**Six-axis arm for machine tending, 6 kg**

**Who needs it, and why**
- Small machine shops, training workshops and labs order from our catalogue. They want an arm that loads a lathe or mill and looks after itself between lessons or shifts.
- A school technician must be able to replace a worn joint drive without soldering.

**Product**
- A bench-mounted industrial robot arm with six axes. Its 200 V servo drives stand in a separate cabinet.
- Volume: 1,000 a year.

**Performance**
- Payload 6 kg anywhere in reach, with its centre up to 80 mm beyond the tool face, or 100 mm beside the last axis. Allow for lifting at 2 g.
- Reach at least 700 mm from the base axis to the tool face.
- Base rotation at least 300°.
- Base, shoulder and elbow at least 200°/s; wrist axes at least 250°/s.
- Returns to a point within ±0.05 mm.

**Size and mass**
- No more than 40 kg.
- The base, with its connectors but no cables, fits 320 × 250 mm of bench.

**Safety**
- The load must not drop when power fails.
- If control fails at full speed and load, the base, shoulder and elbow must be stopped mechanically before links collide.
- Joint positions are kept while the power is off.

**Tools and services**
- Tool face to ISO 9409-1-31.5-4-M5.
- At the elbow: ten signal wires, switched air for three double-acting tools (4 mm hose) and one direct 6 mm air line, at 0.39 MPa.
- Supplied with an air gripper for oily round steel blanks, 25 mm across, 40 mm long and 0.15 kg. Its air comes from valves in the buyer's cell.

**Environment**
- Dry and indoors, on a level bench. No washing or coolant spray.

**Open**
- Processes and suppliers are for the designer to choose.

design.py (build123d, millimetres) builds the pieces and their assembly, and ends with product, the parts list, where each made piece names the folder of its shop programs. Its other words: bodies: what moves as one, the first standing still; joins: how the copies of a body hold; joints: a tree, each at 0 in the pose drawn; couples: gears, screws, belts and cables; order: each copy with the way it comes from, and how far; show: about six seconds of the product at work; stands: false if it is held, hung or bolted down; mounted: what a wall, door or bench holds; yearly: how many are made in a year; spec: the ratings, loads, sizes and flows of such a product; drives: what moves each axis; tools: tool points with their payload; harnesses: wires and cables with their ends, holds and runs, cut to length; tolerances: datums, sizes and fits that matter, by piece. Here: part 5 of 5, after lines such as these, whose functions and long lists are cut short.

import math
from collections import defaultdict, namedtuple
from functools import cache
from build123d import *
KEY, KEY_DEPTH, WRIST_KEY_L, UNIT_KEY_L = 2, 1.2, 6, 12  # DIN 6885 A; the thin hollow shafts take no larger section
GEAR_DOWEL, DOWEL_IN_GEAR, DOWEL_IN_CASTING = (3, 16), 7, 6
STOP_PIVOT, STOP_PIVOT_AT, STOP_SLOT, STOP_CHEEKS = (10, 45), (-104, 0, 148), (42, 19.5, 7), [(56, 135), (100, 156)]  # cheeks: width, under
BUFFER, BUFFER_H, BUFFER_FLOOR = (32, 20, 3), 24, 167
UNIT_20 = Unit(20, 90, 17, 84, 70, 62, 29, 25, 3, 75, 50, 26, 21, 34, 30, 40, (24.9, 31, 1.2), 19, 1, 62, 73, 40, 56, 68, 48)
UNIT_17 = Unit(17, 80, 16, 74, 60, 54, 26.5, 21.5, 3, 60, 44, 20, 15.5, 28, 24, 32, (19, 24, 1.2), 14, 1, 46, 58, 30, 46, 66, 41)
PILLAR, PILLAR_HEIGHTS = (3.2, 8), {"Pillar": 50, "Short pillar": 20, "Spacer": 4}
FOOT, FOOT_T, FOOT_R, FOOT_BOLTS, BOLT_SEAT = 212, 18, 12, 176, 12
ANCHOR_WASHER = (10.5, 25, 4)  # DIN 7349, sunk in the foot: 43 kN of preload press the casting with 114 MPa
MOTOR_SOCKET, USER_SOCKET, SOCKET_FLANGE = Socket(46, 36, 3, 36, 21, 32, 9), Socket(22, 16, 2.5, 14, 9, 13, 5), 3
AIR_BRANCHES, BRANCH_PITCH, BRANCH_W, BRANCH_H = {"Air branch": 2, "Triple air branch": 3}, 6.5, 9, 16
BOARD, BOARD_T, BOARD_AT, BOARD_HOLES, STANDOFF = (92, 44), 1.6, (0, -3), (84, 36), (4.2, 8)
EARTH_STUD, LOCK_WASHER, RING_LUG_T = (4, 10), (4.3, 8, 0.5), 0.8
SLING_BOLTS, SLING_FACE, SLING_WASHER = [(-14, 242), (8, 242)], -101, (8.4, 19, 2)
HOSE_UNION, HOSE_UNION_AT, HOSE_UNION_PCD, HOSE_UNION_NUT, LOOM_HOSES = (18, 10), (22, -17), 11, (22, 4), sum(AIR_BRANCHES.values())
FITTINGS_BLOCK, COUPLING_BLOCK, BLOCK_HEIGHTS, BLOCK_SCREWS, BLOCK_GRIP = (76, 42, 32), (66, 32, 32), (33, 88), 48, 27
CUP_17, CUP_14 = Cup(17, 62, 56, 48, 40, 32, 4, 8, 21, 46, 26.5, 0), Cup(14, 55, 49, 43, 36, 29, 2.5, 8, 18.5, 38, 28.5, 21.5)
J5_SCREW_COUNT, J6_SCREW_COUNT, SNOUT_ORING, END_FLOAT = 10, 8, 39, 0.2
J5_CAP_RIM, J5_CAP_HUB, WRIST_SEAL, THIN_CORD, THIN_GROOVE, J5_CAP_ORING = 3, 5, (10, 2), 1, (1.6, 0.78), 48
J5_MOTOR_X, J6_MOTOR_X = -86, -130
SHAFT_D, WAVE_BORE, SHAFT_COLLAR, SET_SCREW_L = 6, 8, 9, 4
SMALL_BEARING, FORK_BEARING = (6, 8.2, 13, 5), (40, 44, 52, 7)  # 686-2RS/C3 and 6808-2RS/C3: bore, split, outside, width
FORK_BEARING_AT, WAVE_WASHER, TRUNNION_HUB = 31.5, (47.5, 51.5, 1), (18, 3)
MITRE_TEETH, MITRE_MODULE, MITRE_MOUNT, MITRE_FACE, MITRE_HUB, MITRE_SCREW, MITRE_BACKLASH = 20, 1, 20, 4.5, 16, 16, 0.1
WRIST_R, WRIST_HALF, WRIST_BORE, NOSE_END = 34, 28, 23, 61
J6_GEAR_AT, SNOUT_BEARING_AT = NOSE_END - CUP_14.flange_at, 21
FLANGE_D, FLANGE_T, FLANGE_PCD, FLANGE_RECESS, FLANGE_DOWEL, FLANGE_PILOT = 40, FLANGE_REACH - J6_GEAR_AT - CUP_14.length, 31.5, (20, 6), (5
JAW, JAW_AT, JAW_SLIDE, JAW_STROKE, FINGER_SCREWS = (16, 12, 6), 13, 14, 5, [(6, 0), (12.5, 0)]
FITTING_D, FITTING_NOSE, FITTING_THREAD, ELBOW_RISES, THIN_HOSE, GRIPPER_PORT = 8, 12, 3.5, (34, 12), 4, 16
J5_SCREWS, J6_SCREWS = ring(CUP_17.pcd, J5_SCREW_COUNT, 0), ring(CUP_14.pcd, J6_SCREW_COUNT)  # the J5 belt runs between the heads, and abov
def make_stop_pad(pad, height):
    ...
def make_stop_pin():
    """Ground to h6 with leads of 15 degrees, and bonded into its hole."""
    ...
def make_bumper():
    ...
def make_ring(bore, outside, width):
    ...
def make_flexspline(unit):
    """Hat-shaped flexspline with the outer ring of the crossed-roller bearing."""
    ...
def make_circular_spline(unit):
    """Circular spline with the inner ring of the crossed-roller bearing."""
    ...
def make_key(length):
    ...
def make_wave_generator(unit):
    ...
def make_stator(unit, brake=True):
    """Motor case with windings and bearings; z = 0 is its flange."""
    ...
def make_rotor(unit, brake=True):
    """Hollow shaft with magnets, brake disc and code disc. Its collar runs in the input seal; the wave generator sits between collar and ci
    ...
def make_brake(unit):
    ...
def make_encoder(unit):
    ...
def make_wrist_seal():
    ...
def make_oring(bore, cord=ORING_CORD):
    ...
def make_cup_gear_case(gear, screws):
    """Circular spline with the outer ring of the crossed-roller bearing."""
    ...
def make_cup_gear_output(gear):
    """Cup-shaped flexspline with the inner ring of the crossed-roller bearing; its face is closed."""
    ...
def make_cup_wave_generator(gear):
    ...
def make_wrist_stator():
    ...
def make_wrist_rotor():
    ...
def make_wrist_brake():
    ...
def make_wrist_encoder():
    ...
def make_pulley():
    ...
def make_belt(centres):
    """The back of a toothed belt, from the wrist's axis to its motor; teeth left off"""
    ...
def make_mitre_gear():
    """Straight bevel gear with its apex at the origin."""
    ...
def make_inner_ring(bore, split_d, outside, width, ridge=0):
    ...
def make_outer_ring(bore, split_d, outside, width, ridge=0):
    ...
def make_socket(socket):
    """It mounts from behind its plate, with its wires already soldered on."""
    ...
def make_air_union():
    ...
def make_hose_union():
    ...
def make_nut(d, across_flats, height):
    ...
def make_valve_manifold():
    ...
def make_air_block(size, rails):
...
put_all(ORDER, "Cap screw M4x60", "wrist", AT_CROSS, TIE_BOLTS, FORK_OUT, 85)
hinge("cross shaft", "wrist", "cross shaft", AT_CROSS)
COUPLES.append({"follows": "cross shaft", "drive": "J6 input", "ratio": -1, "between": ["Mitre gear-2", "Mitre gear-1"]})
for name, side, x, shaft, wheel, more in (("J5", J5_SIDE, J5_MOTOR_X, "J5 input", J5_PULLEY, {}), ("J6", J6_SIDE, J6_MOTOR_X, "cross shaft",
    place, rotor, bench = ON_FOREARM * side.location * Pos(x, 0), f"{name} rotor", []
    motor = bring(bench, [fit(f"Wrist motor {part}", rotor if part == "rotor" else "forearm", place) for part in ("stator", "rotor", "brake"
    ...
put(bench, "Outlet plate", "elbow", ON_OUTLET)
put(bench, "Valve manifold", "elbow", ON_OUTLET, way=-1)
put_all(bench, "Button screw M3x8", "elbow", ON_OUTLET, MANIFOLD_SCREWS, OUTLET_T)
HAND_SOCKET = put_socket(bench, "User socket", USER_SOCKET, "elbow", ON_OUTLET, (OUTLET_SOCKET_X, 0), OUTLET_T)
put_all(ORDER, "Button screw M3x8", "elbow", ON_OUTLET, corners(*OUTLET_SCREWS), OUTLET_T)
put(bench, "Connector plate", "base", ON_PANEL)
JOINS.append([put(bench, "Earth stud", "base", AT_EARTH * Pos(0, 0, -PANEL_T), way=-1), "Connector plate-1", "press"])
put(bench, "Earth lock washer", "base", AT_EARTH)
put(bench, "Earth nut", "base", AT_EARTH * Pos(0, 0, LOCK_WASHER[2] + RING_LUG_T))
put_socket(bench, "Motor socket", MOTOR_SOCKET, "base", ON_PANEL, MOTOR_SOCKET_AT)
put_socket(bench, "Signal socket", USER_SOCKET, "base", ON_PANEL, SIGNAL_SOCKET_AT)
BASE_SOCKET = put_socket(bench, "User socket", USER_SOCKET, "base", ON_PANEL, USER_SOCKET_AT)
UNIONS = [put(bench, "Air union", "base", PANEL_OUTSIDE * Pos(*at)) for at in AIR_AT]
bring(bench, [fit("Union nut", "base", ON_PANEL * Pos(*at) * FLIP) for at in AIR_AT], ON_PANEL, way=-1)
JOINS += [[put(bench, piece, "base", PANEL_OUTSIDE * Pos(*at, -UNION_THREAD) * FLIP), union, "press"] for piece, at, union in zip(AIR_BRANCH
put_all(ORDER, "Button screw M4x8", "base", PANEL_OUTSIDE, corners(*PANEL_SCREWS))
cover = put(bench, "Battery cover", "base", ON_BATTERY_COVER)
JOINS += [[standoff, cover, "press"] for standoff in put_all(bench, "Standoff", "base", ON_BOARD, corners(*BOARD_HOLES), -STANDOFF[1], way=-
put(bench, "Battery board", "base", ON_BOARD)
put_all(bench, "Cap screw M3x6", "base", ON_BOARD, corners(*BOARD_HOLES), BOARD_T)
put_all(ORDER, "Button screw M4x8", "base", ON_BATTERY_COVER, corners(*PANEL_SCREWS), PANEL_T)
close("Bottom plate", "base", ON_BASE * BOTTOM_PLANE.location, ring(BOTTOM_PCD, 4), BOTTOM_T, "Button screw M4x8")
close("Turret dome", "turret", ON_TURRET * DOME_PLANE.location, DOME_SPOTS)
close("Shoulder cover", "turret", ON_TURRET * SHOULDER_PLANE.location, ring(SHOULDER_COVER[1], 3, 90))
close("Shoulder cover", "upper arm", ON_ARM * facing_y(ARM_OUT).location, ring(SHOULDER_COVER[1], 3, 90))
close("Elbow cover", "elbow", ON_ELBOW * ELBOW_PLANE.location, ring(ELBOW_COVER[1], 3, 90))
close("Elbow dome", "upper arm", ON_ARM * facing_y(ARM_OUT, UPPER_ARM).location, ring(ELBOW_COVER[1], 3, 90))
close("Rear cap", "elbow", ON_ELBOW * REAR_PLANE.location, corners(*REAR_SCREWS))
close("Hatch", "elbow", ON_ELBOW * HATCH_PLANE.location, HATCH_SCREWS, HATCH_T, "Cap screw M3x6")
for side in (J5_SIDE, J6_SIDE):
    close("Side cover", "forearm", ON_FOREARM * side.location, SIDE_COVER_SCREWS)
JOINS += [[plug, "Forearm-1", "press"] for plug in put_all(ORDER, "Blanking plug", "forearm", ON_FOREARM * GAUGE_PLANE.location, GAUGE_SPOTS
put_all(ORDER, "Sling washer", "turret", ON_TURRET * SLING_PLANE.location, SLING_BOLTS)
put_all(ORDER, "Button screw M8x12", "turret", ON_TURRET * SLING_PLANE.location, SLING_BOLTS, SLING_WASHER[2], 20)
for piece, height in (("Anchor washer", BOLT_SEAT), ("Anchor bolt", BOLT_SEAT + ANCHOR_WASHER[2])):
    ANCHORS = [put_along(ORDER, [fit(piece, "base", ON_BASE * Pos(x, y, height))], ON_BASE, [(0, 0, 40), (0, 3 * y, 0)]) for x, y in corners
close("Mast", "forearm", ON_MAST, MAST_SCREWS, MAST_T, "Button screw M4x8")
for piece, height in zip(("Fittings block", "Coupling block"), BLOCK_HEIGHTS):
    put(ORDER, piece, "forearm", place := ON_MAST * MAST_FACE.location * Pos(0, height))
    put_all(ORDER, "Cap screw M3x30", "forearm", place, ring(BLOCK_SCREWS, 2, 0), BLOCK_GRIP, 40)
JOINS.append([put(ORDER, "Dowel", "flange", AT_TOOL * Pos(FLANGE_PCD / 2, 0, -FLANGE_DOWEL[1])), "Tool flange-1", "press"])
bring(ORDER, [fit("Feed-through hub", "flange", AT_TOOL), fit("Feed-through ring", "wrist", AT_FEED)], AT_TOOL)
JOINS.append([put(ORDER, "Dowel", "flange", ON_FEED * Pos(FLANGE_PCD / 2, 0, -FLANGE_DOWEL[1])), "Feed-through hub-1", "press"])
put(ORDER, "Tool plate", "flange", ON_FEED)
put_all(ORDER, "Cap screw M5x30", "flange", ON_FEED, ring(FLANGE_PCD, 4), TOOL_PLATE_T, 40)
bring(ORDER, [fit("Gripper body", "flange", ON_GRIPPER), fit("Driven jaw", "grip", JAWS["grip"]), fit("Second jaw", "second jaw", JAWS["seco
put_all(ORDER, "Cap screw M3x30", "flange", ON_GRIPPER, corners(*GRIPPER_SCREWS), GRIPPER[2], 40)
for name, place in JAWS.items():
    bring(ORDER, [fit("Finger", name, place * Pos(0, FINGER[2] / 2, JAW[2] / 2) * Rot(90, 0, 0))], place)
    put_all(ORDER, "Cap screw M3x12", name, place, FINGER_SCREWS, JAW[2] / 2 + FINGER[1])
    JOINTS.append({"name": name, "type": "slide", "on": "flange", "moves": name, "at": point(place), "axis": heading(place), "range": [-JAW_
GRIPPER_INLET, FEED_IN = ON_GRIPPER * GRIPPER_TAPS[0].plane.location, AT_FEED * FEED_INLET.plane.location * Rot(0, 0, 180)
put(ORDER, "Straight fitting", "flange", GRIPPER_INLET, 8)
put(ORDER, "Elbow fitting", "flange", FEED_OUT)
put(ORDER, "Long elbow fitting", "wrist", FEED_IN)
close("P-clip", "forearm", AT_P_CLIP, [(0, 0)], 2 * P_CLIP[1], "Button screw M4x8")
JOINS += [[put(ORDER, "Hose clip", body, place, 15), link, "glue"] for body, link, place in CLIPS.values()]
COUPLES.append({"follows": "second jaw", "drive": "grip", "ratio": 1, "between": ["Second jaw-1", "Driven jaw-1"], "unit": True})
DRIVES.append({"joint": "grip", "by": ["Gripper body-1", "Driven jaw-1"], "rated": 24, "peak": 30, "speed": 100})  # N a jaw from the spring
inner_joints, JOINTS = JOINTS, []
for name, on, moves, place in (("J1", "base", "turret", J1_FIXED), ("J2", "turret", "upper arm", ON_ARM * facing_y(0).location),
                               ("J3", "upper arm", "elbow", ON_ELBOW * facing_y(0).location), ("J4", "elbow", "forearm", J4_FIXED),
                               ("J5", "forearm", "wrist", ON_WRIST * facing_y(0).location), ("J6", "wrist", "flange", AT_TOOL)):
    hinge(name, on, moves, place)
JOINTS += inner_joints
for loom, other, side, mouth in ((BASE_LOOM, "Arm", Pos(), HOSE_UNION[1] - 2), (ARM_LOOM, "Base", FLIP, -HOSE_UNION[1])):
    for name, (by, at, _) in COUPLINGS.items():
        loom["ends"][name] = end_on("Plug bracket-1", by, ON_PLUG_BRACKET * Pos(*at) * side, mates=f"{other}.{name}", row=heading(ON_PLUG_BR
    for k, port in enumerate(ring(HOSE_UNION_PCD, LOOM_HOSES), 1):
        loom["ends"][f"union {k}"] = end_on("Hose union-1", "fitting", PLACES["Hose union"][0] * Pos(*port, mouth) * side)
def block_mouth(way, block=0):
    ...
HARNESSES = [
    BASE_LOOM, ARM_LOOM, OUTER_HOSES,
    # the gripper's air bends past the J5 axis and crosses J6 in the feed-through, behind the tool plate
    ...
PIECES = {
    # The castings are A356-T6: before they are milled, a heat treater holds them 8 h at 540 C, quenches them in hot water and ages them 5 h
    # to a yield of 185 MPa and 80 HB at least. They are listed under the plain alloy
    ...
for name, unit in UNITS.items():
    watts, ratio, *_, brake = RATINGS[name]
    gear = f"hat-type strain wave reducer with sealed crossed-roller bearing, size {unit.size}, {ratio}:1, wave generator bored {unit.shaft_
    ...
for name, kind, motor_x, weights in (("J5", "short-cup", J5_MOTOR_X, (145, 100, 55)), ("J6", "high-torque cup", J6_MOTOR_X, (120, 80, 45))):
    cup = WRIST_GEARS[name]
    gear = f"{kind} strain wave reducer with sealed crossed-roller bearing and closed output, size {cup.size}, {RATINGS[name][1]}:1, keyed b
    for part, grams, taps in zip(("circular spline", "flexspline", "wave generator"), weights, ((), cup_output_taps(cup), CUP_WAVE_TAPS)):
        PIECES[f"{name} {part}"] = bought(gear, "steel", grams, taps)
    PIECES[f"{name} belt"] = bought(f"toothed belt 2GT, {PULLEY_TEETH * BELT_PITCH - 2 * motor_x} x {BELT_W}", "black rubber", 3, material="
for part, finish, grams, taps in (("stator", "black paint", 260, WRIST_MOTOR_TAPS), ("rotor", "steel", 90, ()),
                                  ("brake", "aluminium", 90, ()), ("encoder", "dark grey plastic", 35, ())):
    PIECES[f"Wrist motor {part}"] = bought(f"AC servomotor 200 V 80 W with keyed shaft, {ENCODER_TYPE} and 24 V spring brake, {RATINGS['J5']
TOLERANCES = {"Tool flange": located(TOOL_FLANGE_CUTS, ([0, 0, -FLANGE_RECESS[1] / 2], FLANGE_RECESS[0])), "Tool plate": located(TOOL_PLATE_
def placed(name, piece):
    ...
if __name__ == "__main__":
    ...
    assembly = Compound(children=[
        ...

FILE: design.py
        *placed("J3 circular spline", make_circular_spline(UNIT_20)),  # J3 circular spline
        *placed("J3 wave generator", make_wave_generator(UNIT_20)),  # J3 wave generator
        *placed("J3 motor stator", make_stator(UNIT_20)),  # J3 motor stator
        *placed("J3 motor rotor", make_rotor(UNIT_20)),  # J3 motor rotor
        *placed("J3 motor encoder", make_encoder(UNIT_20)),  # J3 motor encoder
        *placed("J3 motor brake", make_brake(UNIT_20)),  # J3 motor brake
        *placed("J4 flexspline", make_flexspline(UNIT_17)),  # J4 flexspline
        *placed("J4 circular spline", make_circular_spline(UNIT_17)),  # J4 circular spline
        *placed("J4 wave generator", make_wave_generator(UNIT_17)),  # J4 wave generator
        *placed("J4 motor stator", make_stator(UNIT_17)),  # J4 motor stator
        *placed("J4 motor rotor", make_rotor(UNIT_17)),  # J4 motor rotor
        *placed("J4 motor encoder", make_encoder(UNIT_17)),  # J4 motor encoder
        *placed("J4 motor brake", make_brake(UNIT_17)),  # J4 motor brake
        *placed("J5 circular spline", make_cup_gear_case(CUP_17, J5_SCREWS)),  # J5 circular spline
        *placed("J5 flexspline", make_cup_gear_output(CUP_17)),  # J5 flexspline
        *placed("J5 wave generator", make_cup_wave_generator(CUP_17)),  # J5 wave generator
        *placed("J5 belt", make_belt(-J5_MOTOR_X)),  # J5 belt
        *placed("J6 circular spline", make_cup_gear_case(CUP_14, J6_SCREWS)),  # J6 circular spline
        *placed("J6 flexspline", make_cup_gear_output(CUP_14)),  # J6 flexspline
        *placed("J6 wave generator", make_cup_wave_generator(CUP_14)),  # J6 wave generator
        *placed("J6 belt", make_belt(-J6_MOTOR_X)),  # J6 belt
        *placed("Wrist motor stator", make_wrist_stator()),  # Wrist motor stator
        *placed("Wrist motor rotor", make_wrist_rotor()),  # Wrist motor rotor
        *placed("Wrist motor brake", make_wrist_brake()),  # Wrist motor brake
        *placed("Wrist motor encoder", make_wrist_encoder()),  # Wrist motor encoder
        *placed("Bearing 686 inner ring", make_inner_ring(*SMALL_BEARING)),  # Bearing 686 inner ring
        *placed("Bearing 686 outer ring", make_outer_ring(*SMALL_BEARING)),  # Bearing 686 outer ring
        *placed("Fork bearing inner ring", make_inner_ring(*FORK_BEARING, ridge=1)),  # Fork bearing inner ring
        *placed("Fork bearing outer ring", make_outer_ring(*FORK_BEARING, ridge=1)),  # Fork bearing outer ring
        *placed("Pulley", make_pulley()),  # Pulley
        *placed("Mitre gear", make_mitre_gear()),  # Mitre gear
        *placed("Air union", make_air_union()),  # Air union
        *placed("Hose union", make_hose_union()),  # Hose union
        *placed("Hose union nut", make_nut(HOSE_UNION[0], *HOSE_UNION_NUT)),  # Hose union nut
        *placed("Union nut", make_nut(12, 18, 6)),  # Union nut
        *placed("Valve manifold", make_valve_manifold()),  # Valve manifold
        *placed("Gripper body", make_gripper_body()),  # Gripper body
        *placed("Driven jaw", make_gripper_jaw()),  # Driven jaw
        *placed("Second jaw", make_gripper_jaw()),  # Second jaw
        *placed("Feed-through hub", make_feed_hub()),  # Feed-through hub
        *placed("Feed-through ring", make_feed_ring()),  # Feed-through ring
        *placed("Straight fitting", make_push_in_fitting()),  # Straight fitting
        *placed("Long elbow fitting", make_push_in_fitting(ELBOW_RISES[0])),  # Long elbow fitting
        *placed("Elbow fitting", make_push_in_fitting(ELBOW_RISES[1])),  # Elbow fitting
        *placed("Air branch", make_air_branch(AIR_BRANCHES["Air branch"])),  # Air branch
        *placed("Triple air branch", make_air_branch(AIR_BRANCHES["Triple air branch"])),  # Triple air branch
        *placed("P-clip", make_p_clip()),  # P-clip
        *placed("Hose clip", make_hose_clip()),  # Hose clip
        *placed("Blanking plug", make_blanking_plug()),  # Blanking plug
        *placed("Wrist seal", make_wrist_seal()),  # Wrist seal
        *placed("J5 cap O-ring", make_oring(J5_CAP_ORING, THIN_CORD)),  # J5 cap O-ring
        *placed("Trunnion O-ring", make_oring(WRIST_BORE, THIN_CORD)),  # Trunnion O-ring
        *placed("Wave washer", make_ring(*WAVE_WASHER)),  # Wave washer
        *placed("Snout O-ring", make_oring(SNOUT_ORING)),  # Snout O-ring
        *placed("Earth stud", make_dowel(*EARTH_STUD)),  # Earth stud
        *placed("Earth nut", make_nut(4, 7, 3.2)),  # Earth nut
        *placed("Earth lock washer", make_ring(*LOCK_WASHER)),  # Earth lock washer
        *placed("Shim", make_ring(SHAFT_D + 0.1, WAVE_BORE, SNOUT_BEARING_AT - MITRE_MOUNT)),  # Shim
        *placed("Pillar", make_ring(*PILLAR, PILLAR_HEIGHTS["Pillar"])),  # Pillar
        *placed("Short pillar", make_ring(*PILLAR, PILLAR_HEIGHTS["Short pillar"])),  # Short pillar
        *placed("Spacer", make_ring(*PILLAR, PILLAR_HEIGHTS["Spacer"])),  # Spacer
        *placed("Stop buffer", make_stop_pad(BUFFER, BUFFER_H)),  # Stop buffer
        *placed("Stop pivot", make_dowel(*STOP_PIVOT)),  # Stop pivot
        *placed("J1 stop pin", make_stop_pin()),  # J1 stop pin
        *placed("J5 bumper", make_bumper()),  # J5 bumper
        *placed("Sling washer", make_ring(*SLING_WASHER)),  # Sling washer
        *placed("Standoff", make_ring(3, *STANDOFF)),  # Standoff
        *placed("Motor socket", make_socket(MOTOR_SOCKET)),  # Motor socket
        *placed("Signal socket", make_socket(USER_SOCKET)),  # Signal socket
        *placed("User socket", make_socket(USER_SOCKET)),  # User socket
        *placed("Fittings block", make_air_block(FITTINGS_BLOCK, rails=False)),  # Fittings block
        *placed("Coupling block", make_air_block(COUPLING_BLOCK, rails=True)),  # Coupling block
        *placed("Dowel", make_dowel(FLANGE_DOWEL[0], 14)),  # Dowel
        *placed("Gear dowel", make_dowel(*GEAR_DOWEL)),  # Gear dowel
        *placed("Key 2x2x6", make_key(WRIST_KEY_L)),  # Key 2x2x6
        *placed("Key 2x2x12", make_key(UNIT_KEY_L)),  # Key 2x2x12
        *placed("Set screw M3x4", make_set_screw()),  # Set screw M3x4
        *placed("Anchor washer", make_ring(*ANCHOR_WASHER)),  # Anchor washer
        *placed("Anchor bolt", make_cap_screw(10, BOLT_SEAT + ANCHOR_WASHER[2])),  # Anchor bolt
        *placed("Cap screw M2x6", make_cap_screw(2, 6)),  # Cap screw M2x6
        *placed("Cap screw M2.5x16", make_cap_screw(2.5, 16)),  # Cap screw M2.5x16
        *placed("Cap screw M3x6", make_cap_screw(3, 6)),  # Cap screw M3x6
        *placed("Cap screw M3x8", make_cap_screw(3, 8)),  # Cap screw M3x8
        *placed("Cap screw M3x12", make_cap_screw(3, 12)),  # Cap screw M3x12
        *placed("Cap screw M3x14", make_cap_screw(3, 14)),  # Cap screw M3x14
        *placed("Cap screw M3x20", make_cap_screw(3, 20)),  # Cap screw M3x20
        *placed("Cap screw M3x22", make_cap_screw(3, 22)),  # Cap screw M3x22
        *placed("Cap screw M3x25", make_cap_screw(3, 25)),  # Cap screw M3x25
        *placed("Cap screw M3x30", make_cap_screw(3, 30)),  # Cap screw M3x30
        *placed("Cap screw M3x55", make_cap_screw(3, 55)),  # Cap screw M3x55
        *placed("Cap screw M3x60", make_cap_screw(3, 60)),  # Cap screw M3x60
        *placed("Sealing screw M4x16", make_cap_screw(4, 16)),  # Sealing screw M4x16
        *placed("Cap screw M4x20", make_cap_screw(4, 20)),  # Cap screw M4x20
        *placed("Cap screw M4x35", make_cap_screw(4, 35)),  # Cap screw M4x35
        *placed("Cap screw M4x60", make_cap_screw(4, 60)),  # Cap screw M4x60
        *placed("Cap screw M5x30", make_cap_screw(5, 30)),  # Cap screw M5x30
        *placed("Button screw M2.5x6", make_button_screw(2.5, 6)),  # Button screw M2.5x6
        *placed("Button screw M3x6", make_button_screw(3, 6)),  # Button screw M3x6
        *placed("Button screw M3x8", make_button_screw(3, 8)),  # Button screw M3x8
        *placed("Button screw M3x25", make_button_screw(3, 25)),  # Button screw M3x25
        *placed("Button screw M3x30", make_button_screw(3, 30)),  # Button screw M3x30
        *placed("Button screw M4x8", make_button_screw(4, 8)),  # Button screw M4x8
        *placed("Button screw M8x12", make_button_screw(8, 12)),  # Button screw M8x12
    ])

product = {
    "name": "Six-axis industrial robot arm, 6 kg",
    "yearly": 1000,
    "pieces": PIECES,
    "bodies": dict(BODIES),
    "joins": JOINS,
    "tolerances": TOLERANCES,
    "joints": JOINTS,
    "couples": COUPLES,
    "drives": DRIVES,
    "tools": [{"on": "Tool flange-1", "at": point(AT_TOOL), "payload_kg": 6}],
    "harnesses": HARNESSES,
    "order": ORDER,
    "stands": False,
    "mounted": ["Base-1", *ANCHORS],
    "show": [{"move": {"grip": -JAW_STROKE}, "seconds": 0.4},
             {"move": {"J2": -32, "J3": -18, "J4": 20, "J5": 25}, "seconds": 1},
             {"move": {"J1": -175, "J2": -20, "J3": -25, "J4": 48, "J5": 110, "J6": 158}, "seconds": 1.5},
             {"move": {"J2": 8, "J3": -8, "J5": 97, "J6": 248}, "seconds": 0.9},
             {"move": {"grip": 0}, "seconds": 0.4},
             {"move": {"J1": -80, "J2": -30, "J3": -20, "J4": 25, "J5": 40, "J6": 100}, "seconds": 1.1},
             {"move": {"J1": 0, "J2": 0, "J3": 0, "J4": 0, "J5": 0, "J6": 0}, "seconds": 1.1}],
    # 34 kg for the arm, and 0.7 kg for the gripper and the fittings
    "spec": {"grams": 34700, "mates": [["Tool flange-1", "PCD 31.5"]],
             "loads": [{"on": "Tool flange-1", "newtons": 180, "way": [0, 0, -1], "at": point(AT_TOOL)}],  # 6 kg, lifted at 2 g
             "flows": [{"of": "air", "bar": 3.9, "in": point(block_mouth(-1), z=-2), "out": point(GRIPPER_INLET, z=-2), "bore": 2}]}}
